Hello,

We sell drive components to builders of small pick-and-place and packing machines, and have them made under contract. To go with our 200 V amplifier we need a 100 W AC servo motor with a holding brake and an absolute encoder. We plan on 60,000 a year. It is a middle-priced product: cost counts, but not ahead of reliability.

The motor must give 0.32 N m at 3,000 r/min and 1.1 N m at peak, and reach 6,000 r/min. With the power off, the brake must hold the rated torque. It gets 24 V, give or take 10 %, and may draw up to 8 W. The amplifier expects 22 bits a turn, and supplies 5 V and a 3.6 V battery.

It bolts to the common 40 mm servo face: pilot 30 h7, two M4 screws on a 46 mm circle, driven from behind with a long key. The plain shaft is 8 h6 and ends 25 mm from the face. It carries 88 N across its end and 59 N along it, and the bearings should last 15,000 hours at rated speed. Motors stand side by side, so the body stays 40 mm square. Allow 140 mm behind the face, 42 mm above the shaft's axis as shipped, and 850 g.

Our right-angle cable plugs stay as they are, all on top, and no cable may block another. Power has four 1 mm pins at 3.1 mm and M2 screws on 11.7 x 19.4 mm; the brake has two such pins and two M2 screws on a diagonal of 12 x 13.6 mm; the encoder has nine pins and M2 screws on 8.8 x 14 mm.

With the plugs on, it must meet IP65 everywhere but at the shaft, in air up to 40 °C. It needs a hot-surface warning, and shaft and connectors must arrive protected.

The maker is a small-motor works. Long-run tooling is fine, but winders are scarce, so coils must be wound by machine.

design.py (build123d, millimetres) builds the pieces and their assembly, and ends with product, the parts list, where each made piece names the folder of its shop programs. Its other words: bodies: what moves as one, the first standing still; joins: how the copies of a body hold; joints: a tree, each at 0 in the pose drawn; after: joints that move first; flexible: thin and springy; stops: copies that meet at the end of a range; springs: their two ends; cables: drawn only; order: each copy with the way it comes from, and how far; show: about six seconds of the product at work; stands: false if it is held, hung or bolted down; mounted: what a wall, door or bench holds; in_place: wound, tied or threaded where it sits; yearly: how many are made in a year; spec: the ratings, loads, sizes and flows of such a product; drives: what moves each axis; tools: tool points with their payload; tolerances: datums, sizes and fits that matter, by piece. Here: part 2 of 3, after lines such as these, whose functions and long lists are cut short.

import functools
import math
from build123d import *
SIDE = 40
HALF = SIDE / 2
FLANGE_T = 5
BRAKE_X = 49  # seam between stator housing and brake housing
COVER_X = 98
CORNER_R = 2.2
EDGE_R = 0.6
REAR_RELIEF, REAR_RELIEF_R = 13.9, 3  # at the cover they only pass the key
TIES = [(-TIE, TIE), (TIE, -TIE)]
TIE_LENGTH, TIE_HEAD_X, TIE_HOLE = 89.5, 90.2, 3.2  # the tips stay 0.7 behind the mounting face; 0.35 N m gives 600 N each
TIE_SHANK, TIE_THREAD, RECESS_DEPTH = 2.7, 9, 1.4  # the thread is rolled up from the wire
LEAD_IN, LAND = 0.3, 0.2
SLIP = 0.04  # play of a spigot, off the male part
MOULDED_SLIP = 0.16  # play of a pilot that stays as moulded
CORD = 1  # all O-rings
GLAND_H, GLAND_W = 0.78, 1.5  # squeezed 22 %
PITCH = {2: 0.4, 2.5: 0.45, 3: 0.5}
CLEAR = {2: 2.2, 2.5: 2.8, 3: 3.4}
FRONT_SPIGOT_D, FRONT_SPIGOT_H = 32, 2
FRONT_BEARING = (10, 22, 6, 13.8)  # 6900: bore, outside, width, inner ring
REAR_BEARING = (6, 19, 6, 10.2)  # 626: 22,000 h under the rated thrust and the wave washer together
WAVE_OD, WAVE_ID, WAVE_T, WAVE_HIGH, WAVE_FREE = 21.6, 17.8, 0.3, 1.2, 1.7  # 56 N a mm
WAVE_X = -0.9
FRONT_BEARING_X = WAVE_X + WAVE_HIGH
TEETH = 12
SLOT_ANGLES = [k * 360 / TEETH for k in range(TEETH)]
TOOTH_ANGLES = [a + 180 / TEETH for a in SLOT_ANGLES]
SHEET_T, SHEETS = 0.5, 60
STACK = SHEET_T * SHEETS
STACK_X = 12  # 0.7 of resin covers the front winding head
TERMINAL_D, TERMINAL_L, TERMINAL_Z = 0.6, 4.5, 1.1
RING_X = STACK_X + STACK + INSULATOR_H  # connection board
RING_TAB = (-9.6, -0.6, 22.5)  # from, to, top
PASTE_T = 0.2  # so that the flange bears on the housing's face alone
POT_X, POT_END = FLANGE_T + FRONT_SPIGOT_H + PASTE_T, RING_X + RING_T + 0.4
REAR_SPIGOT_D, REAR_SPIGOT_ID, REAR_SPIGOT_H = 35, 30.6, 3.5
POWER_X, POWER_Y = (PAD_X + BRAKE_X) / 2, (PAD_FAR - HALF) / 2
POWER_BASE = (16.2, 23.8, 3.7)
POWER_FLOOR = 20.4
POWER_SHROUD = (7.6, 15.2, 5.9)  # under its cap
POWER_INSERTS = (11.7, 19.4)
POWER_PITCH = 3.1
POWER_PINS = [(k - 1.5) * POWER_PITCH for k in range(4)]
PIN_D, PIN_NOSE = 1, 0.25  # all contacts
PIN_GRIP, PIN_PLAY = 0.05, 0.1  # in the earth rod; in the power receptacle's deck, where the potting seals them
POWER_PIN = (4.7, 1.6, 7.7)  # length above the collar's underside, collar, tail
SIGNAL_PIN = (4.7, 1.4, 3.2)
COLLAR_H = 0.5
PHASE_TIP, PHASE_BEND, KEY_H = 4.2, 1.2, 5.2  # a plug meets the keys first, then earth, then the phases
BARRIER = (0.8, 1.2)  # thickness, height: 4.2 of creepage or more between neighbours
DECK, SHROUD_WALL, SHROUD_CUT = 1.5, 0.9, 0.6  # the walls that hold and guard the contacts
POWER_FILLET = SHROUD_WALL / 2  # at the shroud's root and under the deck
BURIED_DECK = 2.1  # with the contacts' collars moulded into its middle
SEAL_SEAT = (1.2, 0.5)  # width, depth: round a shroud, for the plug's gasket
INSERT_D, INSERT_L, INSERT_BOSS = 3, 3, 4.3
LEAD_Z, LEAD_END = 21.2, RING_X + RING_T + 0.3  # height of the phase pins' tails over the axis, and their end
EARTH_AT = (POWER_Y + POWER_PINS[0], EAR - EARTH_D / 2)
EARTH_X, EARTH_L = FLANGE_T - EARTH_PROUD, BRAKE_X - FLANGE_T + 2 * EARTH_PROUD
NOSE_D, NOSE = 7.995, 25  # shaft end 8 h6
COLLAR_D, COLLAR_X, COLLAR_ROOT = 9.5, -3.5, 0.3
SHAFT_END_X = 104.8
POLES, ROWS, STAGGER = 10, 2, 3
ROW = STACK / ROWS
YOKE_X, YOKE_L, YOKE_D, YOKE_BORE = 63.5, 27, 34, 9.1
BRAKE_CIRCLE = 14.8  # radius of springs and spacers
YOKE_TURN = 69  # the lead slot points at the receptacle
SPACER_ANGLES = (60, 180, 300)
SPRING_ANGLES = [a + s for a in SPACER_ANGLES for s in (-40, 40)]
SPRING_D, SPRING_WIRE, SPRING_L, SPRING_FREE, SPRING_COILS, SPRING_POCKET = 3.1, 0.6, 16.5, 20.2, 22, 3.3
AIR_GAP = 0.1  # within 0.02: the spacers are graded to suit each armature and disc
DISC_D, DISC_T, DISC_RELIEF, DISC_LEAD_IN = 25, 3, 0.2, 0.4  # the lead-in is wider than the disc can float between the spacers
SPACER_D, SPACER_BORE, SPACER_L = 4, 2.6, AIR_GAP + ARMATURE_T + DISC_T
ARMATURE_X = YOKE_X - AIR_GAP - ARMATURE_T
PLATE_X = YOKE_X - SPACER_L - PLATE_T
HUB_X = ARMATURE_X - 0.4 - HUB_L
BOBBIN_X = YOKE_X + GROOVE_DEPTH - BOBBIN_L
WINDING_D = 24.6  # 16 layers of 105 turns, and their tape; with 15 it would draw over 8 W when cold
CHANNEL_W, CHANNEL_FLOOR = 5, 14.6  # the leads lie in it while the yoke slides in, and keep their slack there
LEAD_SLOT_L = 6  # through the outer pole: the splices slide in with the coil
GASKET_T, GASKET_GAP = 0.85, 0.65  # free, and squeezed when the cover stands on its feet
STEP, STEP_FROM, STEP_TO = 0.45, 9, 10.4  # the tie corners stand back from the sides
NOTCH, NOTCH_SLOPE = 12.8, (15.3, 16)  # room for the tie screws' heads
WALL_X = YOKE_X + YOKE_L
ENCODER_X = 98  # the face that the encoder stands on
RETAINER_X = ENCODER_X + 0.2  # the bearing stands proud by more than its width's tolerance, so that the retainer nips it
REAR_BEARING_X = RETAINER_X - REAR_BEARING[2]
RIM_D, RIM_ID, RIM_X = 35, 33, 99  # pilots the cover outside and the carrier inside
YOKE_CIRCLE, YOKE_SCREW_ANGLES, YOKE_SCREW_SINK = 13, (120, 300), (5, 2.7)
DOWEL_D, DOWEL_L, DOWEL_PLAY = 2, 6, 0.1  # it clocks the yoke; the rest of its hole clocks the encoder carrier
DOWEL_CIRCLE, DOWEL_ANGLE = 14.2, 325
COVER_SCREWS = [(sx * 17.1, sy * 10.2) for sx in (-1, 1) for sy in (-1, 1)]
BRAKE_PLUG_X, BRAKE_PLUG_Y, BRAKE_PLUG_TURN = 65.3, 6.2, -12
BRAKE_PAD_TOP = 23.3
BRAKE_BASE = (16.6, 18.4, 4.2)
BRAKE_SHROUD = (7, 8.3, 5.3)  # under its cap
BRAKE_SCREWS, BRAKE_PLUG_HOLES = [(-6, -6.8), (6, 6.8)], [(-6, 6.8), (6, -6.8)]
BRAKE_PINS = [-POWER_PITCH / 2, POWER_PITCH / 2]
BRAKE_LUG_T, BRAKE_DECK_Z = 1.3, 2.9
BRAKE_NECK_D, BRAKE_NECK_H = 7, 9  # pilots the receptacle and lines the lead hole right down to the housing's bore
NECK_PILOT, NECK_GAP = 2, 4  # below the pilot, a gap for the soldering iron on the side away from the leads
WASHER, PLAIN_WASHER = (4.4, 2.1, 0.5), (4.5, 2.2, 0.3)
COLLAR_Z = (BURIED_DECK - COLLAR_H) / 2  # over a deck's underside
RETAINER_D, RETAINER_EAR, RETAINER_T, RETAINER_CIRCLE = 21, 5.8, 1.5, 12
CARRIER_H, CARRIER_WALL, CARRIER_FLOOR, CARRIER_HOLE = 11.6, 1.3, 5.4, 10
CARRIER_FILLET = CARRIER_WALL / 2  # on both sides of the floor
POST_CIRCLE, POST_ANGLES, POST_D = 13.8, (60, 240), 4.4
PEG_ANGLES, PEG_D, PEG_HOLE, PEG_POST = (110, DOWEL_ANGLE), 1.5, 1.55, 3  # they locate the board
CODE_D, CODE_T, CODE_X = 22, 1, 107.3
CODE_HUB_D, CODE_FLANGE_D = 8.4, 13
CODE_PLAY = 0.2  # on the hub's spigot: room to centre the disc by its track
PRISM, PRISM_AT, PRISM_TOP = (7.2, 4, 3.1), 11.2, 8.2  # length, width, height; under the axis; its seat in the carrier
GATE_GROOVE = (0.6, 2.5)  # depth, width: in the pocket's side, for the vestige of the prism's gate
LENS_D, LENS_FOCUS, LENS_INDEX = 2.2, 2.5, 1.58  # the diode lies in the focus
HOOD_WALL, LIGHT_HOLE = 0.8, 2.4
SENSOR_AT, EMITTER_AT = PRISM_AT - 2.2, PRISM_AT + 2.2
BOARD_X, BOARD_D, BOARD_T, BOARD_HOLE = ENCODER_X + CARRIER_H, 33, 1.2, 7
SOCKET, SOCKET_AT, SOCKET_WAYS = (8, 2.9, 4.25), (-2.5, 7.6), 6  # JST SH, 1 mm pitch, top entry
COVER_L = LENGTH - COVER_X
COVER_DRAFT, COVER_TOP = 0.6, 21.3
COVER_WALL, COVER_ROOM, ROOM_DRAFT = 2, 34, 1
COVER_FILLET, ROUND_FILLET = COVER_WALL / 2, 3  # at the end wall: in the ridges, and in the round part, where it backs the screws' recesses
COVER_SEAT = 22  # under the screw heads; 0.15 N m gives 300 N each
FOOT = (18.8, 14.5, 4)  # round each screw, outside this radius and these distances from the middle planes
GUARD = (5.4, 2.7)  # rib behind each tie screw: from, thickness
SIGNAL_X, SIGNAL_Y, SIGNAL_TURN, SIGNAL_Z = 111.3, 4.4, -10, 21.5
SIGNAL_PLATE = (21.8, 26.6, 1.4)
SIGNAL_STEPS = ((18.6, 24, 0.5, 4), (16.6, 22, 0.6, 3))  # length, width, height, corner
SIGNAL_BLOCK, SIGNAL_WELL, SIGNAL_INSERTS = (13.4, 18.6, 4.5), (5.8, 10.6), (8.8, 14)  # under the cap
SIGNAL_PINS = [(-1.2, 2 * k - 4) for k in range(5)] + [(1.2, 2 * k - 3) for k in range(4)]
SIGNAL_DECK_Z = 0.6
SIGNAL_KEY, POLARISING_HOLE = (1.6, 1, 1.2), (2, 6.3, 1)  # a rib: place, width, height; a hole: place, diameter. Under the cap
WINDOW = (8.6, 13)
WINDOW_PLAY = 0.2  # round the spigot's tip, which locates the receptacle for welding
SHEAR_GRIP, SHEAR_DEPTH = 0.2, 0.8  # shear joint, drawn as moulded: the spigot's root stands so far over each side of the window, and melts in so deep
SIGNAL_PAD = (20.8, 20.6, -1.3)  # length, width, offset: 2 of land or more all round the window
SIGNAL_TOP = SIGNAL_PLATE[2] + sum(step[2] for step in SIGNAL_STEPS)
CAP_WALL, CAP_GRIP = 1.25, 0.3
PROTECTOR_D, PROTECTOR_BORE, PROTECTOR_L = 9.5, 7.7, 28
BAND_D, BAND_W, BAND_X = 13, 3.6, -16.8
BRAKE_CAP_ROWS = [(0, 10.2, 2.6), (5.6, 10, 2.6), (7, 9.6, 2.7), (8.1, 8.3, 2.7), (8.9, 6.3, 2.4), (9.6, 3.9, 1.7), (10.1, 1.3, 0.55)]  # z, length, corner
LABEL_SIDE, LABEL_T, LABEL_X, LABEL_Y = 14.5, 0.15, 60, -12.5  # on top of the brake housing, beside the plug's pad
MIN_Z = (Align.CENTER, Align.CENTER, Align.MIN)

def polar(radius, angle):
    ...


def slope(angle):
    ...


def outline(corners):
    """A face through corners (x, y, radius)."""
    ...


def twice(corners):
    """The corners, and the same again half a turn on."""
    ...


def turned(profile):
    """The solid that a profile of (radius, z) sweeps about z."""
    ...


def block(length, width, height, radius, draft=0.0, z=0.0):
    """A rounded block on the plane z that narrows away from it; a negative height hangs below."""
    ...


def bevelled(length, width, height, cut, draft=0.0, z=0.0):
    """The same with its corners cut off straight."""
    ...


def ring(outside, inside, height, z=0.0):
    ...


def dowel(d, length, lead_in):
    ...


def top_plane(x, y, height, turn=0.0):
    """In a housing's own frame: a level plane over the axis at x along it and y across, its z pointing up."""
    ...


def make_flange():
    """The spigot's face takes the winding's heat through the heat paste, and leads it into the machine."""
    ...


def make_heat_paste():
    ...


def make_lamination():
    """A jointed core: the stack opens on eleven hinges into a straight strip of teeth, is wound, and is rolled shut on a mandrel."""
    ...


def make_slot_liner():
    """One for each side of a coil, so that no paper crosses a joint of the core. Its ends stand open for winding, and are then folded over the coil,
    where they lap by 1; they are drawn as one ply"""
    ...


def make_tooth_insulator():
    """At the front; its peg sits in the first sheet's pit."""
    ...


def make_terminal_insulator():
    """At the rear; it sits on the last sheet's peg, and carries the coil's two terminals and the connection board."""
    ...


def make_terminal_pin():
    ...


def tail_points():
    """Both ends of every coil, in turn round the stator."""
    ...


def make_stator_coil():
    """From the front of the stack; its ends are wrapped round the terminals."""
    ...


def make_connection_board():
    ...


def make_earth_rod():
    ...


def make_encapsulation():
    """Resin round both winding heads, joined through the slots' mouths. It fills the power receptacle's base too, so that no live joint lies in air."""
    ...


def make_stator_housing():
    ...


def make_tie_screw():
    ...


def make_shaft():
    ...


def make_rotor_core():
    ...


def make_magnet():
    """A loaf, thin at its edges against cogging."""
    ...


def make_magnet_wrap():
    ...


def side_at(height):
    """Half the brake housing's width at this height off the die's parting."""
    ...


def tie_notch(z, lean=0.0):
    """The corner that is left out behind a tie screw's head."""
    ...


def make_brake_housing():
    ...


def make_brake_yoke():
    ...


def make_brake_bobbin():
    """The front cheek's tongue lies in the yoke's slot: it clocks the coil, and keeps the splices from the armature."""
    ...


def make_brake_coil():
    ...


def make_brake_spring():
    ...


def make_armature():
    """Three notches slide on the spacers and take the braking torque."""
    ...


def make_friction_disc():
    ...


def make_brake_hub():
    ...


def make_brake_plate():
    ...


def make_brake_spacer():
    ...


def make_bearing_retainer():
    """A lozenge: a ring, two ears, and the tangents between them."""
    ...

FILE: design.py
def hub_profiles():
    """The encoder hub's outside and inside as (radius, z); it bears on the bearing's inner ring."""
    r, seat, top = (CODE_HUB_D - SLIP) / 2, CODE_X - RETAINER_X, CODE_X + CODE_T - RETAINER_X
    spigot, bore, floor = (CODE_HUB_D - CODE_PLAY) / 2, REAR_BEARING[0] / 2 + 0.01, SHAFT_END_X + 0.4 - RETAINER_X
    outside = [(r, 0), (r, seat - 1), (CODE_FLANGE_D / 2, seat - 1), (CODE_FLANGE_D / 2, seat), (spigot, seat), (spigot, top - LEAD_IN), (spigot - LEAD_IN, top)]
    inside = [(bore + LEAD_IN, 0), (bore, LEAD_IN), (bore, floor), (CLEAR[3] / 2, floor), (CLEAR[3] / 2, top)]
    return outside, inside


def make_encoder_hub():
    outside, inside = hub_profiles()
    with BuildPart() as hub:
        add(turned(outside + inside[::-1]))
    return hub.part


def make_code_disc():
    with BuildPart() as disc:
        add(ring(CODE_D, CODE_HUB_D, CODE_T))
    return disc.part


def lens_sag(r):
    """A hyperbola, which makes the light from its focus parallel."""
    vertex = LENS_FOCUS * (LENS_INDEX - 1)
    return r * r / (vertex + math.sqrt(vertex ** 2 + (LENS_INDEX ** 2 - 1) * r * r))


def make_prism():
    """A lens collimates the diode's light, and two faces at 45 degrees turn it back through the disc's tracks."""
    length, width, height = PRISM
    land, crown, off = 0.5, height + lens_sag(LENS_D / 2), EMITTER_AT - PRISM_AT
    with BuildPart() as prism:
        with BuildSketch(Plane.YZ):
            foot = length / 2 - height + land
            Polygon((-foot, 0), (foot, 0), (length / 2, height - land), (length / 2, height), (-length / 2, height), (-length / 2, height - land), align=None)
        extrude(amount=width / 2, both=True)
        with BuildSketch(Plane.XZ.offset(off)):
            with BuildLine():
                curve = Spline(*[(r, crown - lens_sag(r)) for r in (k * LENS_D / 16 for k in range(9))])
                Polyline(curve @ 1, (0, height), curve @ 0)
            make_face()
        revolve(axis=Axis((0, -off, 0), (0, 0, 1)))
    return prism.part


def prism_pocket():
    width, deep = PRISM[1] + SLIP, CARRIER_FLOOR - CARRIER_WALL - CARRIER_FILLET - PRISM_TOP
    groove = Pos(width / 2, 0) * block(2 * GATE_GROOVE[0], GATE_GROOVE[1], deep, 0.3, -0.6, PRISM_TOP)
    return Pos(0, -PRISM_AT) * (block(width, PRISM[0] + SLIP, deep, 0, -0.6, PRISM_TOP) + groove)


def peg_points():
    return [polar(DOWEL_CIRCLE, a) for a in PEG_ANGLES]


def make_encoder_carrier():
    """A ring with a floor that keeps grease from the disc, posts and pegs for the board, a pocket for the prism, and a hood that screens the sensor from the diode."""
    outer = (RIM_ID - MOULDED_SLIP) / 2
    inner, under = outer - CARRIER_WALL, CARRIER_FLOOR - CARRIER_WALL
    lean, hood = (CARRIER_H - 1) * slope(0.6), LIGHT_HOLE + 2 * HOOD_WALL
    with BuildPart() as carrier:
        add(turned([(inner, 0), (outer - 0.2, 0), (outer, 0.2), (outer, 1), (outer - lean, CARRIER_H), (inner, CARRIER_H), (inner - 0.1, CARRIER_FLOOR),
                    (CARRIER_HOLE / 2, CARRIER_FLOOR), (CARRIER_HOLE / 2, under), (inner - 0.1, under)]))
        with Locations(*[polar(POST_CIRCLE, a) for a in POST_ANGLES]):
            add(turned([(0, 0), (POST_D / 2, 0), (POST_D / 2 + 0.08, under + 0.5), (POST_D / 2, CARRIER_H), (0, CARRIER_H)]))
            Hole(CLEAR[2] / 2)
        with Locations(*peg_points()):
            add(turned([(0, CARRIER_FLOOR), (PEG_POST / 2 + 0.08, CARRIER_FLOOR), (PEG_POST / 2, CARRIER_H), (0, CARRIER_H)]))
            add(Pos(0, 0, CARRIER_H - 1) * dowel(PEG_D, BOARD_T + 1, 0.2))
        with Locations(polar(DOWEL_CIRCLE, DOWEL_ANGLE)):
            add(turned([(0, 0), (PEG_POST / 2, 0), (PEG_POST / 2 + 0.08, under), (0, under)]))
            add(Pos(0, 0, -2) * dowel(DOWEL_D - DOWEL_PLAY, 3, LEAD_IN))
        upright = carrier.edges().filter_by(lambda e: e.geom_type != GeomType.LINE and e.bounding_box().size.Z > CARRIER_WALL)  # where the posts meet the ring
        fillet(upright, CARRIER_FILLET + 0.1)
        add(Pos(GATE_GROOVE[0] / 2, -PRISM_AT) * block(PRISM[1] + GATE_GROOVE[0] + 2 * HOOD_WALL + 0.2, PRISM[0] + 2 * HOOD_WALL + 0.1, PRISM_TOP + HOOD_WALL - CARRIER_FLOOR, 0.4, 0.6, CARRIER_FLOOR))
        for z in (under, CARRIER_FLOOR):
            fillet(carrier.faces().filter_by(Plane.XY).filter_by_position(Axis.Z, z - 0.01, z + 0.01).sort_by(SortBy.AREA)[-1].outer_wire().edges(), CARRIER_FILLET)
        add(Pos(0, -EMITTER_AT) * block(hood, hood, CARRIER_H - 0.2 - PRISM_TOP, 0.4, 0.6, PRISM_TOP))
        add(prism_pocket(), mode=Mode.SUBTRACT)
        with Locations((0, -SENSOR_AT), (0, -EMITTER_AT)):
            Hole(LIGHT_HOLE / 2)
    return carrier.part


def make_encoder_board():
    with BuildPart() as board:
        add(ring(BOARD_D, BOARD_HOLE, BOARD_T))
        with Locations(*[polar(POST_CIRCLE, a) for a in POST_ANGLES]):
            Hole(CLEAR[2] / 2)
        with Locations(*peg_points()):
            Hole(PEG_HOLE / 2)
    return board.part


def plug_section(tight=0.0):
    """With the rib that keys the plug."""
    with BuildSketch(mode=Mode.PRIVATE) as section:
        Rectangle(SOCKET[0] - 1 + tight, SOCKET[1] - 1.1)
        with Locations((2, 0.7)):
            Rectangle(1, 1)
    return section.sketch


def make_board_socket():
    with BuildPart() as socket:
        Box(*SOCKET, align=MIN_Z)
        extrude(Pos(0, 0, 1) * plug_section(), SOCKET[2], dir=(0, 0, 1), mode=Mode.SUBTRACT)
    return socket.part


def make_lead_plug():
    with BuildPart() as plug:
        extrude(plug_section(0.03), SOCKET[2] - 1, dir=(0, 0, 1))
        with Locations((0, 0, SOCKET[2] - 1)):
            Box(SOCKET[0], SOCKET[1], 1.2, align=MIN_Z)
    return plug.part


# ---------------------------------------------------------------- encoder cover


def cover_section(z, top=COVER_TOP, less=None):
    """The cover's outline at z, drawn in by its draft."""
    d = z * slope(COVER_DRAFT) if less is None else less
    low, high = NOTCH_SLOPE
    side, notch, relief = side_at(STEP_FROM) - d, NOTCH - d, REAR_RELIEF - d
    half = lambda crown: [(-side, STEP_FROM, 3), (STEP - side, STEP_TO, 0.8), (STEP - side, notch, 1.5), (d / 2 - low, notch, 1), (-notch, high - d / 2, 1.5), (-notch, crown - d, EDGE_R),
                          (relief, crown - d, EDGE_R), (relief, relief, REAR_RELIEF_R), (side, relief, 0.8)]
    return Pos(0, 0, z) * outline(half(top) + [(-x, -y, r) for x, y, r in half(HALF)])


def ridge_room_section(z):
    """The half of the room that runs square into the two upper ridges."""
    d = z * slope(COVER_DRAFT)
    left, right, top = COVER_WALL - NOTCH + d, REAR_RELIEF - COVER_WALL - d, HALF - COVER_WALL - d
    return Pos(0, 0, z) * outline([(left, 0, 0), (right, 0, 0), (right, top, 1.5), (left, top, 1.5)])


def cover_room():
    """Round about the encoder, and square into the four ridges, so that the walls stay even."""
    depth, step = COVER_L - COVER_WALL, RIM_X - COVER_X + 0.2  # clear of the rim's top
    with BuildPart(mode=Mode.PRIVATE) as ridges:
        loft([ridge_room_section(0), ridge_room_section(depth)], ruled=True)
        fillet(ridges.edges().group_by(Axis.Z)[-1].sort_by(Axis.Y)[1:], COVER_FILLET)
    with BuildPart(mode=Mode.PRIVATE) as room:
        Cone(COVER_ROOM / 2, COVER_ROOM / 2 - depth * slope(ROOM_DRAFT), depth, align=MIN_Z)
        fillet(room.edges().sort_by(Axis.Z)[-1], ROUND_FILLET)
        with PolarLocations(0, 2):
            add(ridges.part)
        Cylinder((RIM_D + MOULDED_SLIP) / 2, step, align=MIN_Z)
    return room.part


def signal_plane(turn=SIGNAL_TURN):
    return top_plane(SIGNAL_X - COVER_X, SIGNAL_Y, SIGNAL_Z, turn)


def cover_window():
    return signal_plane() * block(WINDOW[0] + WINDOW_PLAY, WINDOW[1] + WINDOW_PLAY, -7.5, 1.5, 0.6)


def guard_room():
    """In front of a guard rib the notch opens forward."""
    return Solid.make_loft([tie_notch(0, -0.2).outer_wire(), tie_notch(GUARD[0], -0.1).outer_wire()], ruled=True)


def foot_room(more=0.0):
    radius, x, y = FOOT
    with BuildSketch(mode=Mode.PRIVATE) as room:
        with GridLocations(2 * x + HALF, 2 * y + HALF, 2, 2):
            Rectangle(HALF + 2 * more, HALF + 2 * more)
        Circle(radius - more, mode=Mode.SUBTRACT)
    return room.sketch


def make_encoder_cover():
    """Four feet take the screws' load to the brake housing, and so set the gasket's squeeze."""
    guard_from, guard_t = GUARD
    with BuildPart() as cover:
        loft([cover_section(0), cover_section(COVER_L)], ruled=True)
        fillet(cover.edges().group_by(Axis.Z)[-1], 0.4)
        with BuildSketch(Plane.YZ):  # the crown rises from the brake housing's top
            Polygon((HALF, 0), (COVER_TOP + 0.3, 2.4), (COVER_TOP + 0.3, 0), align=None)
        extrude(amount=HALF, both=True, mode=Mode.SUBTRACT)
        with PolarLocations(0, 2):
            add(guard_room(), mode=Mode.SUBTRACT)
        with BuildSketch(Plane.XY.offset(guard_from)):
            with PolarLocations(0, 2):
                edge = side_at(STEP_FROM) - STEP - 0.2
                add(outline([(-edge, NOTCH - 1.5, 0), (1 - NOTCH, NOTCH - 1.5, 0), (1 - NOTCH, HALF - 0.2, 0), (-edge, HALF - 0.2, CORNER_R)]))
        extrude(amount=guard_t)
        for x, y in COVER_SCREWS:  # the screws' heads lie below the rear face
            sx, sy = math.copysign(1, x), math.copysign(1, y)
            corner = outline([(x - sx * 2.8, y - sy * 3, 2.6), (sx * SIDE, y - sy * 3, 0), (sx * SIDE, sy * REAR_RELIEF + sy, 0), (x - sx * 2.8, sy * REAR_RELIEF + sy, 0)])
            extrude(Pos(0, 0, COVER_SEAT) * corner, COVER_L - COVER_SEAT, dir=(0, 0, 1), taper=-1, mode=Mode.SUBTRACT)
        add(signal_plane(0) * Pos(0, SIGNAL_PAD[2]) * block(*SIGNAL_PAD[:2], -1, 1.5))
        with BuildSketch():
            add(cover_section(0, HALF, 0.2))
            add(foot_room(), mode=Mode.INTERSECT)
        extrude(amount=-GASKET_GAP)
        add(cover_room(), mode=Mode.SUBTRACT)
        add(cover_window(), mode=Mode.SUBTRACT)
        with Locations(*COVER_SCREWS):
            waist, mouth = CLEAR[2.5] / 2 - 0.05, CLEAR[2.5] / 2 + 0.07
            add(turned([(0, -GASKET_GAP), (mouth, -GASKET_GAP), (waist, COVER_SEAT / 2), (mouth, COVER_SEAT), (0, COVER_SEAT)]), mode=Mode.SUBTRACT)
    return cover.part


def make_cover_gasket():
    with BuildPart() as gasket:
        with BuildSketch():
            add(cover_section(0, HALF, 0.2))
            with PolarLocations(0, 2):
                add(ridge_room_section(0), mode=Mode.SUBTRACT)
            Circle(RIM_D / 2, mode=Mode.SUBTRACT)
            add(foot_room(0.2), mode=Mode.SUBTRACT)
        extrude(amount=GASKET_T)
    return gasket.part




def shroud(size, z):
    """It stands on the floor of the gasket's seat."""
    length, width, height = size
    return bevelled(length, width, height + SEAL_SEAT[1], SHROUD_CUT, 0.6, z - SEAL_SEAT[1])


def seal_seat(size, z, cut):
    return bevelled(size[0] + 2 * SEAL_SEAT[0], size[1] + 2 * SEAL_SEAT[0], -SEAL_SEAT[1], cut, 1, z)


def shroud_well(size, z, floor):
    """With its lead-in."""
    length, width, height = size
    length, width, top = length - 2 * SHROUD_WALL - 0.1, width - 2 * SHROUD_WALL - 0.1, z + height
    return [bevelled(length, width, floor - top, 0.3, 0.6, top), bevelled(length + 2 * LEAD_IN, width + 2 * LEAD_IN, -2 * LEAD_IN, 0.4, 45, top)]


def power_base():
    """The potting inside it and the housing's resin round it hold it."""
    length, width, height = POWER_BASE
    return block(length, width, -height, 1, 1, height)


def power_door():
    """From and to: the gap in the base's rear wall that passes the board's tab."""
    return RING_TAB[0] - POWER_Y - 0.5, RING_TAB[1] - POWER_Y + 0.5


def power_room_section(z):
    """A cross, between the inserts' bosses."""
    d, corner = z * slope(1), POWER_FILLET + 0.1
    wall_x, wall_y = (size / 2 - SHROUD_WALL - d for size in POWER_BASE[:2])
    boss_x, boss_y = ((pitch - INSERT_BOSS) / 2 - d for pitch in POWER_INSERTS)
    quarter = [(wall_x, boss_y, corner), (boss_x, boss_y, 1), (boss_x, wall_y, corner)]
    return Pos(0, 0, z) * outline(twice([(x, -y, r) for x, y, r in reversed(quarter)] + quarter))


def power_room():
    """Under the deck."""
    height = POWER_BASE[2]
    left, right = power_door()
    with BuildPart(mode=Mode.PRIVATE) as room:
        loft([power_room_section(0), power_room_section(height - DECK)], ruled=True)
        fillet(room.edges().group_by(Axis.Z)[-1], POWER_FILLET)
        with Locations((0, left, 0)):
            Box(POT_END - POWER_X, right - left, height - DECK, align=Align.MIN)
    return room.part


def make_power_receptacle():
    height = POWER_BASE[2]
    with BuildPart() as receptacle:
        add(power_base())
        add([power_room(), seal_seat(POWER_SHROUD, height, 1.4)], mode=Mode.SUBTRACT)
        add(shroud(POWER_SHROUD, height))
        add(shroud_well(POWER_SHROUD, height, height), mode=Mode.SUBTRACT)
        seat, floor = (receptacle.faces().sort_by_distance((0, y, height))[0] for y in ((POWER_SHROUD[1] + SEAL_SEAT[0]) / 2, 0))
        fillet(seat.inner_wires()[0].edges() + floor.edges(), POWER_FILLET)
        with Locations(*[(POWER_SHROUD[0] / 2 - SHROUD_WALL - 0.1, y, height) for y in (-POWER_PITCH, POWER_PITCH)]):  # keys
            add(block(1.2, 1, KEY_H, 0.2, 0.6))
        with Locations((0, 0, height)), GridLocations(0, POWER_PITCH, 1, 3):
            Box(POWER_SHROUD[0] - SHROUD_WALL, *BARRIER, align=MIN_Z)
        with Locations((0, 0, height)), GridLocations(*POWER_INSERTS, 2, 2):  # blind, so that no water passes a thread
            Hole(INSERT_D / 2, INSERT_L)
        with Locations(*[Pos(0, y, height - DECK) * Rot(180, 0, 0) for y in POWER_PINS]):
            CounterSinkHole((PIN_D + PIN_PLAY) / 2, PIN_D / 2 + LEAD_IN, counter_sink_angle=90)
    return receptacle.part


def brake_contacts():
    return [Pos(0, y, BRAKE_DECK_Z + COLLAR_Z) * turned(pin_profile(POWER_PIN)) for y in BRAKE_PINS]


def make_brake_receptacle():
    """Moulded round its contacts."""
    length, width, height = BRAKE_BASE
    with BuildPart() as receptacle:
        add(block(length, width, height, 2, 1))
        for x, y in BRAKE_SCREWS:
            add(Pos(x + math.copysign(1.5, x), y + math.copysign(1.5, y)) * bevelled(8, 8, height, 1.4, -1, BRAKE_LUG_T), mode=Mode.SUBTRACT)
        add(seal_seat(BRAKE_SHROUD, height, 2), mode=Mode.SUBTRACT)
        add(shroud(BRAKE_SHROUD, height))
        add(shroud_well(BRAKE_SHROUD, height, BRAKE_DECK_Z + BURIED_DECK), mode=Mode.SUBTRACT)
        neck = (BRAKE_NECK_D - MOULDED_SLIP) / 2
        add(turned([(0, 0), (neck, 0), (neck, -NECK_PILOT), (neck - 0.09, -BRAKE_NECK_H), (0, -BRAKE_NECK_H)]))
        add(turned([(0, BRAKE_DECK_Z), (neck - 0.97, BRAKE_DECK_Z), (neck - 0.85, -BRAKE_NECK_H), (0, -BRAKE_NECK_H)]), mode=Mode.SUBTRACT)
        add(Pos(-neck, 0) * block(2 * neck, NECK_GAP, BRAKE_NECK_H - NECK_PILOT, 0, 1, -BRAKE_NECK_H), mode=Mode.SUBTRACT)
        with Locations(Rot(0, 0, -BRAKE_PLUG_TURN) * Pos(0, -BRAKE_PLUG_Y, -BRAKE_PAD_TOP) * Rot(0, 90, 0)):
            Cylinder(REAR_SPIGOT_D / 2 + LAND, length, mode=Mode.SUBTRACT)
        with Locations(*BRAKE_SCREWS, *BRAKE_PLUG_HOLES):
            Hole(CLEAR[2] / 2)
        add(brake_contacts(), mode=Mode.SUBTRACT)
    return receptacle.part


def signal_contacts():
    return [Rot(0, 0, SIGNAL_TURN) * Pos(x, y, SIGNAL_DECK_Z + COLLAR_Z) * turned(pin_profile(SIGNAL_PIN)) for x, y in SIGNAL_PINS]


def make_encoder_receptacle():
    """Moulded round its contacts. The plate lies square on the cover; all that stands on it is turned, so that the cable passes the other plugs."""
    length, width, height = SIGNAL_BLOCK
    top, turn, floor = SIGNAL_TOP + height, Rot(0, 0, SIGNAL_TURN), SIGNAL_DECK_Z + BURIED_DECK
    with BuildPart() as receptacle:
        add(block(*SIGNAL_PLATE, 2, 1))
        fillet(receptacle.edges().group_by(Axis.Z)[-1], 0.3)
        z = SIGNAL_PLATE[2]
        with Locations(turn):
            for step_l, step_w, step_h, corner in SIGNAL_STEPS:
                add(block(step_l, step_w, step_h, corner, 3, z))
                z += step_h
            add(block(SIGNAL_WELL[0] + 2 * SHROUD_WALL + 0.2, width - 2, height, 0.5, 0.6, z))
            with GridLocations(0, SIGNAL_INSERTS[1], 1, 2):
                add(block(length, width - SIGNAL_INSERTS[1], height, 1.2, 0.6, z))
            add(block(*WINDOW, -1.6, 1.5, 0.6))
            add(block(*(size + WINDOW_PLAY + 2 * SHEAR_GRIP for size in WINDOW), -SHEAR_DEPTH, 1.5 + SHEAR_GRIP, 0.6))
            add(block(*SIGNAL_WELL, floor - top, 1, 0.6, top), mode=Mode.SUBTRACT)
            add(Pos(SIGNAL_KEY[0], -SIGNAL_WELL[1] / 2) * block(SIGNAL_KEY[1], 2 * SIGNAL_KEY[2], top - floor, 0.2, 0.6, floor))
            add(Pos(*POLARISING_HOLE[:2]) * ring(POLARISING_HOLE[2], 0, 3, top - 3), mode=Mode.SUBTRACT)
            add(block(WINDOW[0] - 2, WINDOW[1] - 2, SIGNAL_DECK_Z + 1.6, 0.8, 1, -1.6), mode=Mode.SUBTRACT)
            with GridLocations(0, width - 2, 1, 2):  # a shallow step between the inserts
                add(block(3.8, 2.6, -0.3, 0.3, 1, top), mode=Mode.SUBTRACT)
            with GridLocations(*SIGNAL_INSERTS, 2, 2):
                add(Pos(0, 0, top) * Solid.make_cylinder(INSERT_D / 2, INSERT_L + 1.5, Plane.XY.rotated((180, 0, 0))), mode=Mode.SUBTRACT)
        add(signal_contacts(), mode=Mode.SUBTRACT)
    return receptacle.part


def pin_profile(size):
    """Radius and z of a straight contact, from the tail to the nose; z = 0 is the collar's underside."""
    length, collar, tail = size
    r = PIN_D / 2
    return [(0, -tail), (r - PIN_NOSE, -tail), (r, PIN_NOSE - tail), (r, 0), (collar / 2, 0), (collar / 2, COLLAR_H), (r, COLLAR_H), (r, length - r), (r - PIN_NOSE, length), (0, length)]


def make_power_pin():
    """Earth, whose knurled tail is pressed into the earth rod, and both contacts of the brake."""
    with BuildPart() as pin:
        add(turned(pin_profile(POWER_PIN)))
    return pin.part


def make_signal_pin():
    with BuildPart() as pin:
        add(turned(pin_profile(SIGNAL_PIN)))
    return pin.part


def phase_path():
    """Nose, corner and tail, as (x, z) in the receptacle."""
    low = LEAD_Z - POWER_FLOOR
    return (0, POWER_BASE[2] + PHASE_TIP), (0, low), (LEAD_END - POWER_X, low)


@functools.cache
def make_phase_pin():
    """Its tail is soldered in the connection board and lies in the potting, which backs it against the plug."""
    with BuildPart() as pin:
        with BuildLine(Plane.XZ):
            FilletPolyline(*phase_path(), radius=PHASE_BEND)
        with BuildSketch(Plane.XY.offset(phase_path()[0][1])):
            Circle(PIN_D / 2)
        sweep()
        chamfer([pin.edges().sort_by(axis)[-1] for axis in (Axis.Z, Axis.X)], PIN_NOSE)
    return pin.part




def cap_room(size, corner):
    return block(size[0] - CAP_GRIP, size[1] - CAP_GRIP, size[2], corner, 0.6)


def flat_cap(size, corner, wall):
    with BuildPart() as cap:
        add(block(size[0] + 2 * wall, size[1] + 2 * wall, size[2] + CAP_WALL, corner + wall, 1))
        fillet(cap.edges().group_by(Axis.Z)[-1], 0.9)
        add(cap_room(size, corner), mode=Mode.SUBTRACT)
    return cap.part


def make_power_cap():
    return flat_cap(POWER_SHROUD, 0.8, 1.4)


def make_encoder_cap():
    return flat_cap(SIGNAL_BLOCK, 1.2, 1)


def brake_cap_peak():
    return turned([(0, BRAKE_SHROUD[2]), (3.3, BRAKE_SHROUD[2]), (2.8, BRAKE_SHROUD[2] + 1.6), (0.7, BRAKE_SHROUD[2] + 3), (0, BRAKE_SHROUD[2] + 3)])


def make_brake_cap():
    with BuildPart() as cap:
        for rows in (BRAKE_CAP_ROWS[:2], BRAKE_CAP_ROWS[1:]):  # skirt, then dome
            for z, length, corner in rows:
                with BuildSketch(Plane.XY.offset(z)):
                    RectangleRounded(length, 1.12 * length, corner)
            loft()
        add(cap_room(BRAKE_SHROUD, 0.8), mode=Mode.SUBTRACT)
        add(brake_cap_peak(), mode=Mode.SUBTRACT)
    return cap.part


def make_shaft_protector():
    with BuildPart() as tube:
        add(ring(PROTECTOR_D, PROTECTOR_BORE, PROTECTOR_L))
    return tube.part


def make_rubber_band():
    with BuildPart() as band:
        add(ring(BAND_D, PROTECTOR_D - 0.3, BAND_W, -BAND_W / 2))
        fillet(band.edges().filter_by(GeomType.CIRCLE).group_by(SortBy.RADIUS)[-1], 1.3)
    return band.part


def label_corners():
    return [(*polar(LABEL_SIDE / math.sqrt(3), a), 0.4) for a in (90, 210, 330)]


def make_heat_label():
    with BuildPart() as label:
        extrude(outline(label_corners()), LABEL_T)
    return label.part

# ---------------------------------------------------------------- standard parts

PAN_HEAD = {2: (4, 1.6), 2.5: (5, 2.1), 3: (5.6, 2.4)}  # ISO 7045
CAP_HEAD = {2.5: (4.5, 2), 3: (5.5, 2.5)}  # ISO 4762: diameter, key


def shank(size, length):
    tip = 0.12 * size
    return turned([(0, 0), (size / 2, 0), (size / 2, tip - length), (size / 2 - tip, -length), (0, -length)])


def make_pan_screw(size, length):
    d, height = PAN_HEAD[size]
    with BuildPart() as screw:
        Cylinder(d / 2, height, align=MIN_Z)
        fillet(screw.edges().sort_by(Axis.Z)[-1], 0.55 * height)
        add(shank(size, length))
        with BuildSketch(Plane.XZ):
            Polygon((-0.1 * d, 0.35 * height), (0.1 * d, 0.35 * height), (0.28 * d, height), (-0.28 * d, height), align=None)
        slot = extrude(amount=0.06 * d, both=True, mode=Mode.SUBTRACT)
        add(Rot(0, 0, 90) * slot, mode=Mode.SUBTRACT)
    return screw.part


def make_cap_screw(size, length):
    d, key = CAP_HEAD[size]
    with BuildPart() as screw:
        Cylinder(d / 2, size, align=MIN_Z)
        chamfer(screw.edges().sort_by(Axis.Z)[-1], size / 12)
        add(shank(size, length))
        with BuildSketch(Plane.XY.offset(size)):
            RegularPolygon(key / 2, 6, major_radius=False)
        extrude(amount=-0.55 * size, mode=Mode.SUBTRACT)
    return screw.part


def make_ring(outside, inside, height, z=0.0):
    with BuildPart() as part:
        add(ring(outside, inside, height, z))
    return part.part


def ball_row(size, play=0.0):
    return ring(size[3] + 1.6 + 2 * play, size[3] - 1, 1.6 + 2 * play, size[2] / 2 - 0.8 - play)


def make_inner_ring(size):
    with BuildPart() as inner:
        add(ring(size[3], size[0], size[2]))
        add(ball_row(size))
    return inner.part


def make_outer_ring(size):
    with BuildPart() as outer:
        add(ring(size[1], size[3] + 0.4, size[2]))
        chamfer(outer.edges().filter_by(GeomType.CIRCLE).group_by(SortBy.RADIUS)[-1], 0.3)
        add(ball_row(size, 0.02), mode=Mode.SUBTRACT)
    return outer.part


def make_o_ring(bore):
    with BuildPart() as seal:
        Torus((bore + CORD) / 2, CORD / 2)
    return seal.part


def make_dowel():
    with BuildPart() as pin:
        add(dowel(DOWEL_D, DOWEL_L, 0.2))
    return pin.part


def make_wave_washer():
    wave = (WAVE_FREE - WAVE_T) / 2
    edge = lambda d: Edge.make_spline([(*polar(d / 2, a), wave + wave * math.cos(math.radians(3 * a))) for a in range(0, 360, 10)], periodic=True)
    with BuildPart() as washer:
        extrude(Face.make_surface_from_curves(edge(WAVE_ID), edge(WAVE_OD)), amount=WAVE_T, dir=(0, 0, 1))
    return washer.part


# ---------------------------------------------------------------- places


def on_axis(x, turn=0.0):
    """A piece's z along the shaft from x, its y up."""
    return Location(Plane((x, 0, HALF), x_dir=(0, 1, 0), z_dir=(1, 0, 0))) * Rot(0, 0, turn)


def spot(place, x=0.0, y=0.0, z=0.0):
    return [round(v, 3) for v in (place * Pos(x, y, z)).position]


POWER_PLACE = Pos(POWER_X, POWER_Y, HALF + POWER_FLOOR)
BRAKE_PLACE = Pos(BRAKE_PLUG_X, BRAKE_PLUG_Y, HALF + BRAKE_PAD_TOP) * Rot(0, 0, BRAKE_PLUG_TURN)
SIGNAL_PLACE = Pos(SIGNAL_X, SIGNAL_Y, HALF + SIGNAL_Z)
SIGNAL_TURNED = SIGNAL_PLACE * Rot(0, 0, SIGNAL_TURN)
YOKE_PLACE = on_axis(YOKE_X, YOKE_TURN)
EARTH_PIN_PLACE = POWER_PLACE * Pos(0, POWER_PINS[0], POWER_BASE[2])
SOCKET_PLACE = on_axis(BOARD_X + BOARD_T) * Pos(*SOCKET_AT)
FLIP = Rot(180, 0, 0)

if __name__ == "__main__":
    lamination, liner, coil = make_lamination(), make_slot_liner(), make_stator_coil()
    tooth_insulator, terminal_insulator, terminal_pin = make_tooth_insulator(), make_terminal_insulator(), make_terminal_pin()
    rotor_core, magnet, spring, spacer = make_rotor_core(), make_magnet(), make_brake_spring(), make_brake_spacer()
    power_pin, phase_pin, signal_pin = make_power_pin(), make_phase_pin(), make_signal_pin()
    insert, washer, plain_washer = make_ring(INSERT_D, 2, INSERT_L, -INSERT_L), make_ring(*WASHER), make_ring(*PLAIN_WASHER)
    tie_screw, cover_screw, retainer_screw = make_tie_screw(), make_pan_screw(2.5, 30), make_pan_screw(2.5, 6)
    board_screw, receptacle_screw = make_pan_screw(2, 16), make_pan_screw(2, 5)
    plate_screw, yoke_screw = make_cap_screw(2.5, 12), make_cap_screw(2.5, 8)
    grid = lambda pitch: [Pos(sx * pitch[0] / 2, sy * pitch[1] / 2) for sx in (-1, 1) for sy in (-1, 1)]
    rows = [on_axis(STACK_X + k * ROW, k * STAGGER) for k in range(ROWS)]
    assembly = Compound(children=[
        on_axis(0) * make_flange(),  # Flange-1
        on_axis(FLANGE_T) * make_stator_housing(),  # Stator housing-1
        on_axis(BRAKE_X) * make_brake_housing(),  # Brake housing-1
        on_axis(COVER_X) * make_encoder_cover(),  # Encoder cover-1
        *[on_axis(TIE_HEAD_X) * Pos(x, y) * tie_screw for x, y in TIES],  # Tie screw
        *[on_axis(COVER_X + COVER_SEAT) * Pos(x, y) * cover_screw for x, y in COVER_SCREWS],  # Cover screw
        on_axis(FLANGE_T + GLAND_H / 2) * make_o_ring(FRONT_SPIGOT_D),  # Front seal-1
        on_axis(BRAKE_X + GLAND_W / 2) * make_o_ring(REAR_SPIGOT_D),  # Rear seal-1
        on_axis(COVER_X - (GASKET_GAP + GASKET_T) / 2) * make_cover_gasket(),  # Cover gasket-1
        *[on_axis(STACK_X + k * SHEET_T) * lamination for k in range(SHEETS)],  # Lamination
        *[on_axis(STACK_X, a) * liner for a in SLOT_ANGLES],  # Slot liner
        *[on_axis(STACK_X + STACK, a) * FLIP * liner for a in SLOT_ANGLES],  # Slot liner
        *[on_axis(STACK_X, a) * FLIP * tooth_insulator for a in TOOTH_ANGLES],  # Tooth insulator
        *[on_axis(STACK_X + STACK, a) * terminal_insulator for a in TOOTH_ANGLES],  # Terminal insulator
        *[on_axis(STACK_X + STACK + TERMINAL_Z) * Pos(x, y) * terminal_pin for x, y in tail_points()],  # Terminal pin
        *[on_axis(STACK_X, a) * coil for a in TOOTH_ANGLES],  # Stator coil
        on_axis(EARTH_X) * Pos(*EARTH_AT) * make_earth_rod(),  # Earth rod-1
        on_axis(RING_X) * make_connection_board(),  # Connection board-1
        on_axis(STACK_X) * make_encapsulation(),  # Encapsulation-1
        on_axis(POT_X - PASTE_T) * make_heat_paste(),  # Heat paste-1
        on_axis(0) * make_shaft(),  # Shaft-1
        *[row * rotor_core for row in rows],  # Rotor core
        *[row * Rot(0, 0, k * 360 / POLES) * magnet for row in rows for k in range(POLES)],  # Magnet
        on_axis(STACK_X) * make_magnet_wrap(),  # Magnet wrap-1
        on_axis(WAVE_X) * make_wave_washer(),  # Wave washer-1
        on_axis(FRONT_BEARING_X) * make_inner_ring(FRONT_BEARING),  # Front bearing inner ring-1
        on_axis(FRONT_BEARING_X) * make_outer_ring(FRONT_BEARING),  # Front bearing outer ring-1
        on_axis(REAR_BEARING_X) * make_inner_ring(REAR_BEARING),  # Rear bearing inner ring-1
        on_axis(REAR_BEARING_X) * make_outer_ring(REAR_BEARING),  # Rear bearing outer ring-1
        YOKE_PLACE * make_brake_yoke(),  # Brake yoke-1
        on_axis(BOBBIN_X, YOKE_TURN) * make_brake_bobbin(),  # Brake bobbin-1
        on_axis(BOBBIN_X) * make_brake_coil(),  # Brake coil-1
        on_axis(WALL_X - DOWEL_L / 2) * Pos(*polar(DOWEL_CIRCLE, DOWEL_ANGLE)) * make_dowel(),  # Dowel-1
        *[YOKE_PLACE * Pos(*polar(BRAKE_CIRCLE, a), -AIR_GAP) * spring for a in SPRING_ANGLES],  # Brake spring
        *[YOKE_PLACE * Pos(*polar(BRAKE_CIRCLE, a), -SPACER_L) * spacer for a in SPACER_ANGLES],  # Brake spacer
        on_axis(ARMATURE_X, YOKE_TURN) * make_armature(),  # Armature-1
        on_axis(ARMATURE_X - DISC_T) * make_friction_disc(),  # Friction disc-1
        on_axis(HUB_X) * make_brake_hub(),  # Brake hub-1
        on_axis(PLATE_X, YOKE_TURN) * make_brake_plate(),  # Brake plate-1
        *[on_axis(PLATE_X, YOKE_TURN) * Pos(*polar(BRAKE_CIRCLE, a)) * FLIP * plate_screw for a in SPACER_ANGLES],  # Plate screw
        *[on_axis(ENCODER_X - YOKE_SCREW_SINK[1]) * Pos(*polar(YOKE_CIRCLE, a)) * yoke_screw for a in YOKE_SCREW_ANGLES],  # Yoke screw
        on_axis(RETAINER_X) * make_bearing_retainer(),  # Bearing retainer-1
        *[on_axis(RETAINER_X + RETAINER_T) * Pos(x, 0) * retainer_screw for x in (-RETAINER_CIRCLE, RETAINER_CIRCLE)],  # Retainer screw
        on_axis(ENCODER_X) * make_encoder_carrier(),  # Encoder carrier-1
        on_axis(ENCODER_X + PRISM_TOP - PRISM[2]) * Pos(0, -PRISM_AT) * make_prism(),  # Prism-1
        on_axis(RETAINER_X) * make_encoder_hub(),  # Encoder hub-1
        on_axis(CODE_X) * make_code_disc(),  # Code disc-1
        on_axis(CODE_X + CODE_T) * make_cap_screw(3, 8),  # Hub screw-1
        on_axis(BOARD_X) * make_encoder_board(),  # Encoder board-1
        *[on_axis(BOARD_X + BOARD_T) * Pos(*polar(POST_CIRCLE, a)) * board_screw for a in POST_ANGLES],  # Board screw
        SOCKET_PLACE * make_board_socket(),  # Board socket-1
        SOCKET_PLACE * Pos(0, 0, 1) * make_lead_plug(),  # Lead plug-1
        POWER_PLACE * make_power_receptacle(),  # Power receptacle-1
        BRAKE_PLACE * make_brake_receptacle(),  # Brake receptacle-1
        SIGNAL_PLACE * make_encoder_receptacle(),  # Encoder receptacle-1
        *[POWER_PLACE * Pos(0, y) * phase_pin for y in POWER_PINS[1:]],  # Phase pin
        *[at * power_pin for at in [EARTH_PIN_PLACE] + [BRAKE_PLACE * Pos(0, y, BRAKE_DECK_Z + COLLAR_Z) for y in BRAKE_PINS]],  # Power pin
        *[SIGNAL_TURNED * Pos(x, y, SIGNAL_DECK_Z + COLLAR_Z) * signal_pin for x, y in SIGNAL_PINS],  # Signal pin
        *[POWER_PLACE * at * Pos(0, 0, POWER_BASE[2]) * insert for at in grid(POWER_INSERTS)],  # Insert
        *[SIGNAL_TURNED * at * Pos(0, 0, SIGNAL_TOP + SIGNAL_BLOCK[2]) * insert for at in grid(SIGNAL_INSERTS)],  # Insert
        BRAKE_PLACE * Pos(0, 0, -GLAND_H / 2) * make_o_ring(BRAKE_NECK_D),  # Receptacle seal-1
        *[BRAKE_PLACE * Pos(x, y, BRAKE_LUG_T) * plain_washer for x, y in BRAKE_SCREWS],  # Plain washer
        *[BRAKE_PLACE * Pos(x, y, BRAKE_LUG_T + PLAIN_WASHER[2]) * washer for x, y in BRAKE_SCREWS],  # Spring washer
        *[BRAKE_PLACE * Pos(x, y, BRAKE_LUG_T + PLAIN_WASHER[2] + WASHER[2]) * receptacle_screw for x, y in BRAKE_SCREWS],  # Receptacle screw
        POWER_PLACE * Pos(0, 0, POWER_BASE[2]) * make_power_cap(),  # Power cap-1
        BRAKE_PLACE * Pos(0, 0, BRAKE_BASE[2]) * make_brake_cap(),  # Brake cap-1
        SIGNAL_TURNED * Pos(0, 0, SIGNAL_TOP) * make_encoder_cap(),  # Encoder cap-1
        on_axis(COLLAR_X - PROTECTOR_L) * make_shaft_protector(),  # Shaft protector-1
        on_axis(BAND_X) * make_rubber_band(),  # Rubber band-1
        Pos(LABEL_X, LABEL_Y, SIDE) * make_heat_label(),  # Heat label-1
    ])


def copies(name, last, first=1):
    return [f"{name}-{k}" for k in range(first, last + 1)]


def made(material, finish, folder):
    return {"folder": folder, "material": material, "finish": finish}


def thread(size, start, end):
    return {"male": False, "d": size, "pitch": PITCH[size], "from": list(start), "to": list(end)}


def held(d, z, limits):
    """A diameter at z that is drawn in the middle of its band, and gauged to these limits."""
    return {"at": [d / 2, 0, z], "size": [round(limit - d, 3) for limit in limits]}


def put(names, way, travel):
    return {"put": [names] if isinstance(names, str) else names, "from": list(way), "travel": travel}


def lead(d, colour, *points):
    return {"d": d, "finish": colour + " plastic", "through": [["frame", at, list(way)] for at, way in points]}


FRONT, REAR, UP, DOWN = (-1, 0, 0), (1, 0, 0), (0, 0, 1), (0, 0, -1)
RESIN, PLUG_BLACK, VINYL = "#303133 plastic", "#1f2022 plastic", "#0c0c0e plastic"
LAMINATIONS, COILS, MAGNETS = copies("Lamination", SHEETS), copies("Stator coil", TEETH), copies("Magnet", POLES * ROWS)
TERMINAL_PINS, PHASE_PINS = copies("Terminal pin", 2 * TEETH), copies("Phase pin", 3)


def brake_lead(k):
    """From its splice on the coil out through the slot, in a loop along the yoke's channel, and up to a contact's tail."""
    side, level, half, start, turn = 0.5 * (2 * k - 1), CHANNEL_FLOOR + 0.6 + 0.9 * k, CHANNEL_W / 2 - 0.4, LEAD_SLOT_L / 2, 16
    out, round_ = (0, *polar(1, YOKE_TURN)), (0, *polar(1, YOKE_TURN - 90))
    in_yoke, tail = lambda *at: spot(YOKE_PLACE, *at), BRAKE_DECK_Z + COLLAR_Z - POWER_PIN[2]
    return lead(0.7, "yellow", (in_yoke(WINDING_D / 2, side, start), out), (in_yoke(CHANNEL_FLOOR - 0.6, side, start), out), (in_yoke(level, half, 8), REAR), (in_yoke(level, half, turn), REAR),
                (in_yoke(level, 0, turn + half), round_), (in_yoke(level, -half, turn), FRONT), (in_yoke(level, -half, 6), FRONT),
                (spot(BRAKE_PLACE, 0, BRAKE_PINS[1 - k] / 2, tail - 2), UP), (spot(BRAKE_PLACE, 0, BRAKE_PINS[1 - k], tail), UP))


def encoder_lead(way, pin, colour):
    """A loop under the cover's end lets the cover stand 40 off while the plug is pushed in."""
    x, y, z = start = spot(SOCKET_PLACE, way - (SOCKET_WAYS - 1) / 2, 0, SOCKET[2] + 1.2)
    tail = spot(SIGNAL_TURNED, *SIGNAL_PINS[pin], SIGNAL_DECK_Z + COLLAR_Z - SIGNAL_PIN[2])
    back, middle, low = x + 3, 2.2, HALF - 5
    return lead(0.5, colour, (start, REAR), ([back, y, z - 3], DOWN), ([back, y, low], DOWN), ([back, middle, low - middle + y], (0, 1, 0)), ([back, 2 * middle - y, low], UP),
                ([back, 2 * middle - y, HALF + 10], UP), ([x - 0.6, tail[1], HALF + 16.6], FRONT), (tail, UP))


product = {
    "name": "AC servo motor with holding brake, 100 W, 40 mm flange",
    "yearly": 60000,
    "pieces": {
        "Flange": made("aluminium A380", "aluminium", "flange") | {"threads": [thread(3, (x, y, 0), (x, y, FLANGE_T)) for x, y in TIES]},
        "Stator housing": made("bakelite", RESIN, "stator_housing"),  # glass-filled thermoset moulding compound
        "Brake housing": made("aluminium A380", "#28292b paint", "brake_housing"),
        "Encoder cover": made("PBT-GF30 V0", "#2c2d2f plastic", "encoder_cover"),
        "Cover gasket": made("rubber NBR", "black rubber", "cover_gasket"),
        "Lamination": made("electrical steel M400-50A", "grey steel", "lamination"),
        "Tooth insulator": made("PBT-GF30 V0", "#e6dfc8 plastic", "tooth_insulator"),
        "Terminal insulator": made("PBT-GF30 V0", "#e6dfc8 plastic", "terminal_insulator"),
        "Connection board": made("FR4", "green", "connection_board"),
        "Earth rod": made("stainless steel 304", "bright steel", "earth_rod"),
        "Tie screw": made("bolt steel 23MnB4", "zinc steel", "tie_screw") | {"threads": [thread(3, (0, 0, -TIE_LENGTH), (0, 0, TIE_THREAD - TIE_LENGTH)) | {"male": True}]},
        "Shaft": made("steel C45", "bright steel", "shaft"),
        "Rotor core": made("sintered steel", "grey steel", "rotor_core"),
        "Brake yoke": made("cold-heading steel C10C", "zinc steel", "brake_yoke"),
        "Brake bobbin": made("PA6-GF30", "#e6dfc8 plastic", "brake_bobbin"),
        "Brake spring": made("spring steel", "bright steel", "brake_spring"),
        "Brake spacer": made("cold-heading steel C10C", "zinc steel", "brake_spacer"),
        "Armature": made("steel DC01", "nickel", "armature"),
        "Friction disc": made("bakelite", "#6b4a2b plastic", "friction_disc"),  # phenolic brake lining, friction 0.35 or more on steel
        "Brake hub": made("sintered steel", "grey steel", "brake_hub"),
        "Brake plate": made("steel DC01", "nickel", "brake_plate"),
        "Bearing retainer": made("steel DC01", "zinc steel", "bearing_retainer"),
        "Encoder carrier": made("PPS-GF40", "#3a342c plastic", "encoder_carrier"),
        "Prism": made("PC", "clear", "prism"),
        "Encoder hub": made("aluminium 6061-T6", "aluminium", "encoder_hub"),
        "Encoder board": made("FR4", "green", "encoder_board"),
        "Power receptacle": made("PBT-GF30 V0", PLUG_BLACK, "power_receptacle"),
        "Brake receptacle": made("PBT-GF30 V0", PLUG_BLACK, "brake_receptacle"),
        "Encoder receptacle": made("PBT-GF30 V0", "#2c2d2f plastic", "encoder_receptacle"),
        "Power pin": made("brass C260", "gold", "power_pin"),
        "Phase pin": made("brass C260", "gold", "phase_pin"),
        "Signal pin": made("brass C260", "gold", "signal_pin"),
        "Power cap": made("TPE", VINYL, "power_cap"),
        "Brake cap": made("TPE", VINYL, "brake_cap"),
        "Encoder cap": made("TPE", VINYL, "encoder_cap"),
        "Shaft protector": made("TPU", "clear", "shaft_protector"),
        "Heat label": made("PET", "#e3cf2a plastic", "heat_label"),  # printed in black with the hot-surface sign, ISO 7010 W017
        "Stator coil": {"bought": "enamelled copper winding wire 0.236, class F, 84 turns", "material": "copper", "finish": "copper", "grams": 2.7},
        "Slot liner": {"bought": "aramid slot insulation paper 0.13, creased, 12 x 33", "material": "paper", "finish": "#e8e4d0 plastic", "grams": 0.04},
        "Terminal pin": {"bought": "tinned brass coil terminal pin 0.6 x 4.5", "material": "brass", "finish": "tin", "grams": 0.011},
        "Encapsulation": {"bought": "heat-conducting epoxy potting resin", "material": "epoxy", "finish": "#4a4038 plastic", "grams": 6.6},
        "Heat paste": {"bought": "heat-conducting silicone gap filler, 3 W/m K, cures in place", "material": "silicone", "finish": "light grey rubber", "grams": 0.15},
        "Magnet": {"bought": "sintered NdFeB magnet N48SH, loaf 6 x 2.5 x 15", "material": "steel", "finish": "nickel", "grams": 1.38},
        "Magnet wrap": {"bought": "resin-impregnated glass banding tape 0.2", "material": "glass fibre", "finish": "#c9c08a plastic", "grams": 0.9},
        "Brake coil": {"bought": "enamelled copper winding wire 0.16, 1680 turns: coil 24 V 5.9 W", "material": "copper", "finish": "copper", "grams": 21},
        "Code disc": {"bought": "chrome-on-glass absolute code disc 22 x 8.4 x 1, 512 lines", "material": "glass", "finish": "clear", "grams": 0.8},
        "Board socket": {"bought": "JST BM06B-SRSS-TB socket, 6 ways", "material": "PA6", "finish": "#e6dfc8 plastic", "grams": 0.1},
        "Lead plug": {"bought": "JST SHR-06V-S plug, 6 ways", "material": "PBT-GF30", "finish": "white plastic", "grams": 0.1},
        "Rubber band": {"bought": "rubber band, wound three times", "material": "rubber NR", "finish": "#c08a1e rubber", "grams": 0.2},
        "Wave washer": {"bought": "wave spring washer for bearing 608, 21.6 x 17.8 x 0.3, free 1.7, 28 N at 1.2", "material": "spring steel", "finish": "bright steel", "grams": 0.277, "flexible": True},
        "Spring washer": {"bought": "spring lock washer M2, DIN 127 B, 2.1 x 4.4 x 0.5", "material": "spring steel", "finish": "zinc steel", "grams": 0.04},
        "Plain washer": {"bought": "plain washer M2, ISO 7092, 2.2 x 4.5 x 0.3", "material": "steel", "finish": "zinc steel", "grams": 0.03},
        "Dowel": {"bought": "ISO2338 2x6"},
        "Front bearing inner ring": {"bought": "BEARING 6900"},
        "Front bearing outer ring": {"bought": "BEARING 6900"},
        "Rear bearing inner ring": {"bought": "BEARING 626"},
        "Rear bearing outer ring": {"bought": "BEARING 626"},
        "Front seal": {"bought": "ORING 32x1", "material": "rubber NBR"},
        "Rear seal": {"bought": "ORING 35x1", "material": "rubber NBR"},
        "Receptacle seal": {"bought": "ORING 7x1", "material": "rubber NBR"},
        "Insert": {"bought": "INSERT M2x3", "finish": "nickel"},
        "Cover screw": {"bought": "ISO7045 M2.5x30"},
        "Retainer screw": {"bought": "ISO7045 M2.5x6"},
        "Board screw": {"bought": "ISO7045 M2x16"},
        "Receptacle screw": {"bought": "ISO7045 M2x5"},
        "Plate screw": {"bought": "ISO4762 M2.5x12"},
        "Yoke screw": {"bought": "ISO4762 M2.5x8"},
        "Hub screw": {"bought": "ISO4762 M3x8"},
    },
    "bodies": {
        "frame": ["Flange-1"],
        # The friction disc also floats along its hub, by the air gap, once the brake is open
        "rotor": ["Shaft-1", *copies("Rotor core", ROWS), *MAGNETS, "Magnet wrap-1", "Front bearing inner ring-1", "Rear bearing inner ring-1", "Brake hub-1", "Friction disc-1",
                  "Encoder hub-1", "Code disc-1", "Hub screw-1", "Shaft protector-1", "Rubber band-1"],
        "armature": ["Armature-1"],
    },
    "joins": [
        # The dimples hold the stack until it is wound and closed; a laser then welds every sheet to both sides of the earth rod
        *[[a, b, "weld"] for a, b in zip(LAMINATIONS, LAMINATIONS[1:])],
        *[["Earth rod-1", name, "weld"] for name in (LAMINATIONS[0], LAMINATIONS[-1])],
        *[["Earth rod-1", name, "press"] for name in ("Flange-1", "Brake housing-1", "Power pin-1")],
        *[[f"Terminal insulator-{k // 2 + 1}", name, "overmould"] for k, name in enumerate(TERMINAL_PINS)],
        *[[COILS[k // 2], name, "solder"] for k, name in enumerate(TERMINAL_PINS)],
        *[[name, "Connection board-1", "solder"] for name in TERMINAL_PINS + PHASE_PINS],
        *[[name, "Encapsulation-1", "glue"] for name in [LAMINATIONS[0], LAMINATIONS[-1], "Connection board-1", "Power receptacle-1", "Power pin-1", *COILS, *PHASE_PINS, *copies("Slot liner", 2 * TEETH),
                                                         *copies("Tooth insulator", TEETH), *copies("Terminal insulator", TEETH)]],
        *[["Stator housing-1", name, "overmould"] for name in ["Encapsulation-1", "Power receptacle-1", "Power pin-1", "Earth rod-1", *LAMINATIONS]],
        ["Heat paste-1", "Flange-1", "glue"],
        *[[name, "Shaft-1", "press"] for name in [*copies("Rotor core", ROWS), "Brake hub-1", "Front bearing inner ring-1"]],
        *[[name, f"Rotor core-{k // POLES + 1}", "glue"] for k, name in enumerate(MAGNETS)],
        ["Magnet wrap-1", "Magnet-1", "glue"],
        ["Brake bobbin-1", "Brake yoke-1", "glue"],
        ["Brake coil-1", "Brake bobbin-1", "linked"],
        ["Dowel-1", "Brake housing-1", "press"],
        ["Code disc-1", "Encoder hub-1", "glue"],
        ["Prism-1", "Encoder carrier-1", "glue"],
        ["Board socket-1", "Encoder board-1", "solder"],
        ["Lead plug-1", "Board socket-1", "press"],
        ["Encoder receptacle-1", "Encoder cover-1", "weld"],  # by ultrasound, in a shear joint all round the window, until the plate meets its land
        *[["Brake receptacle-1", name, "overmould"] for name in copies("Power pin", 3, 2)],
        *[["Encoder receptacle-1", name, "overmould"] for name in copies("Signal pin", 9)],
        # The knurled inserts are melted in
        *[[name, "Power receptacle-1", "press"] for name in copies("Insert", 4)],
        *[[name, "Encoder receptacle-1", "press"] for name in copies("Insert", 8, 5)],
        # Caps, protector and band are soft, stretch on, and are pulled off by hand before use
        *[[f"{name} cap-1", f"{name} receptacle-1", "press"] for name in ("Power", "Brake", "Encoder")],
        ["Shaft protector-1", "Shaft-1", "press"],
        ["Rubber band-1", "Shaft protector-1", "press"],
        ["Heat label-1", "Brake housing-1", "glue"],
    ],
    "joints": [
        {"name": "shaft", "type": "hinge", "on": "frame", "moves": "rotor", "at": [0, 0, HALF], "axis": list(REAR), "after": {"brake": AIR_GAP}},
        {"name": "brake", "type": "slide", "on": "frame", "moves": "armature", "at": [ARMATURE_X, 0, HALF], "axis": list(REAR), "range": [0, AIR_GAP]},
    ],
    "stops": [{"joint": "brake", "at": 0, "between": ["Armature-1", "Friction disc-1"]}, {"joint": "brake", "at": AIR_GAP, "between": ["Armature-1", "Brake yoke-1"]}],
    "springs": [{"copy": f"Brake spring-{k + 1}", "from": ["armature", spot(YOKE_PLACE, *polar(BRAKE_CIRCLE, a), -AIR_GAP)], "to": ["frame", spot(YOKE_PLACE, *polar(BRAKE_CIRCLE, a), SPRING_L - AIR_GAP)]}
                for k, a in enumerate(SPRING_ANGLES)],
    "drives": [
        {"joint": "shaft", "by": ["Stator coil-1", "Magnet-1"], "rated": 0.32, "peak": 1.1, "speed": 36000, "brake": True},
    ],
    "tools": [{"on": "Shaft-1", "at": [-NOSE, 0, HALF], "payload_kg": 9}],  # 88 N across the shaft's end
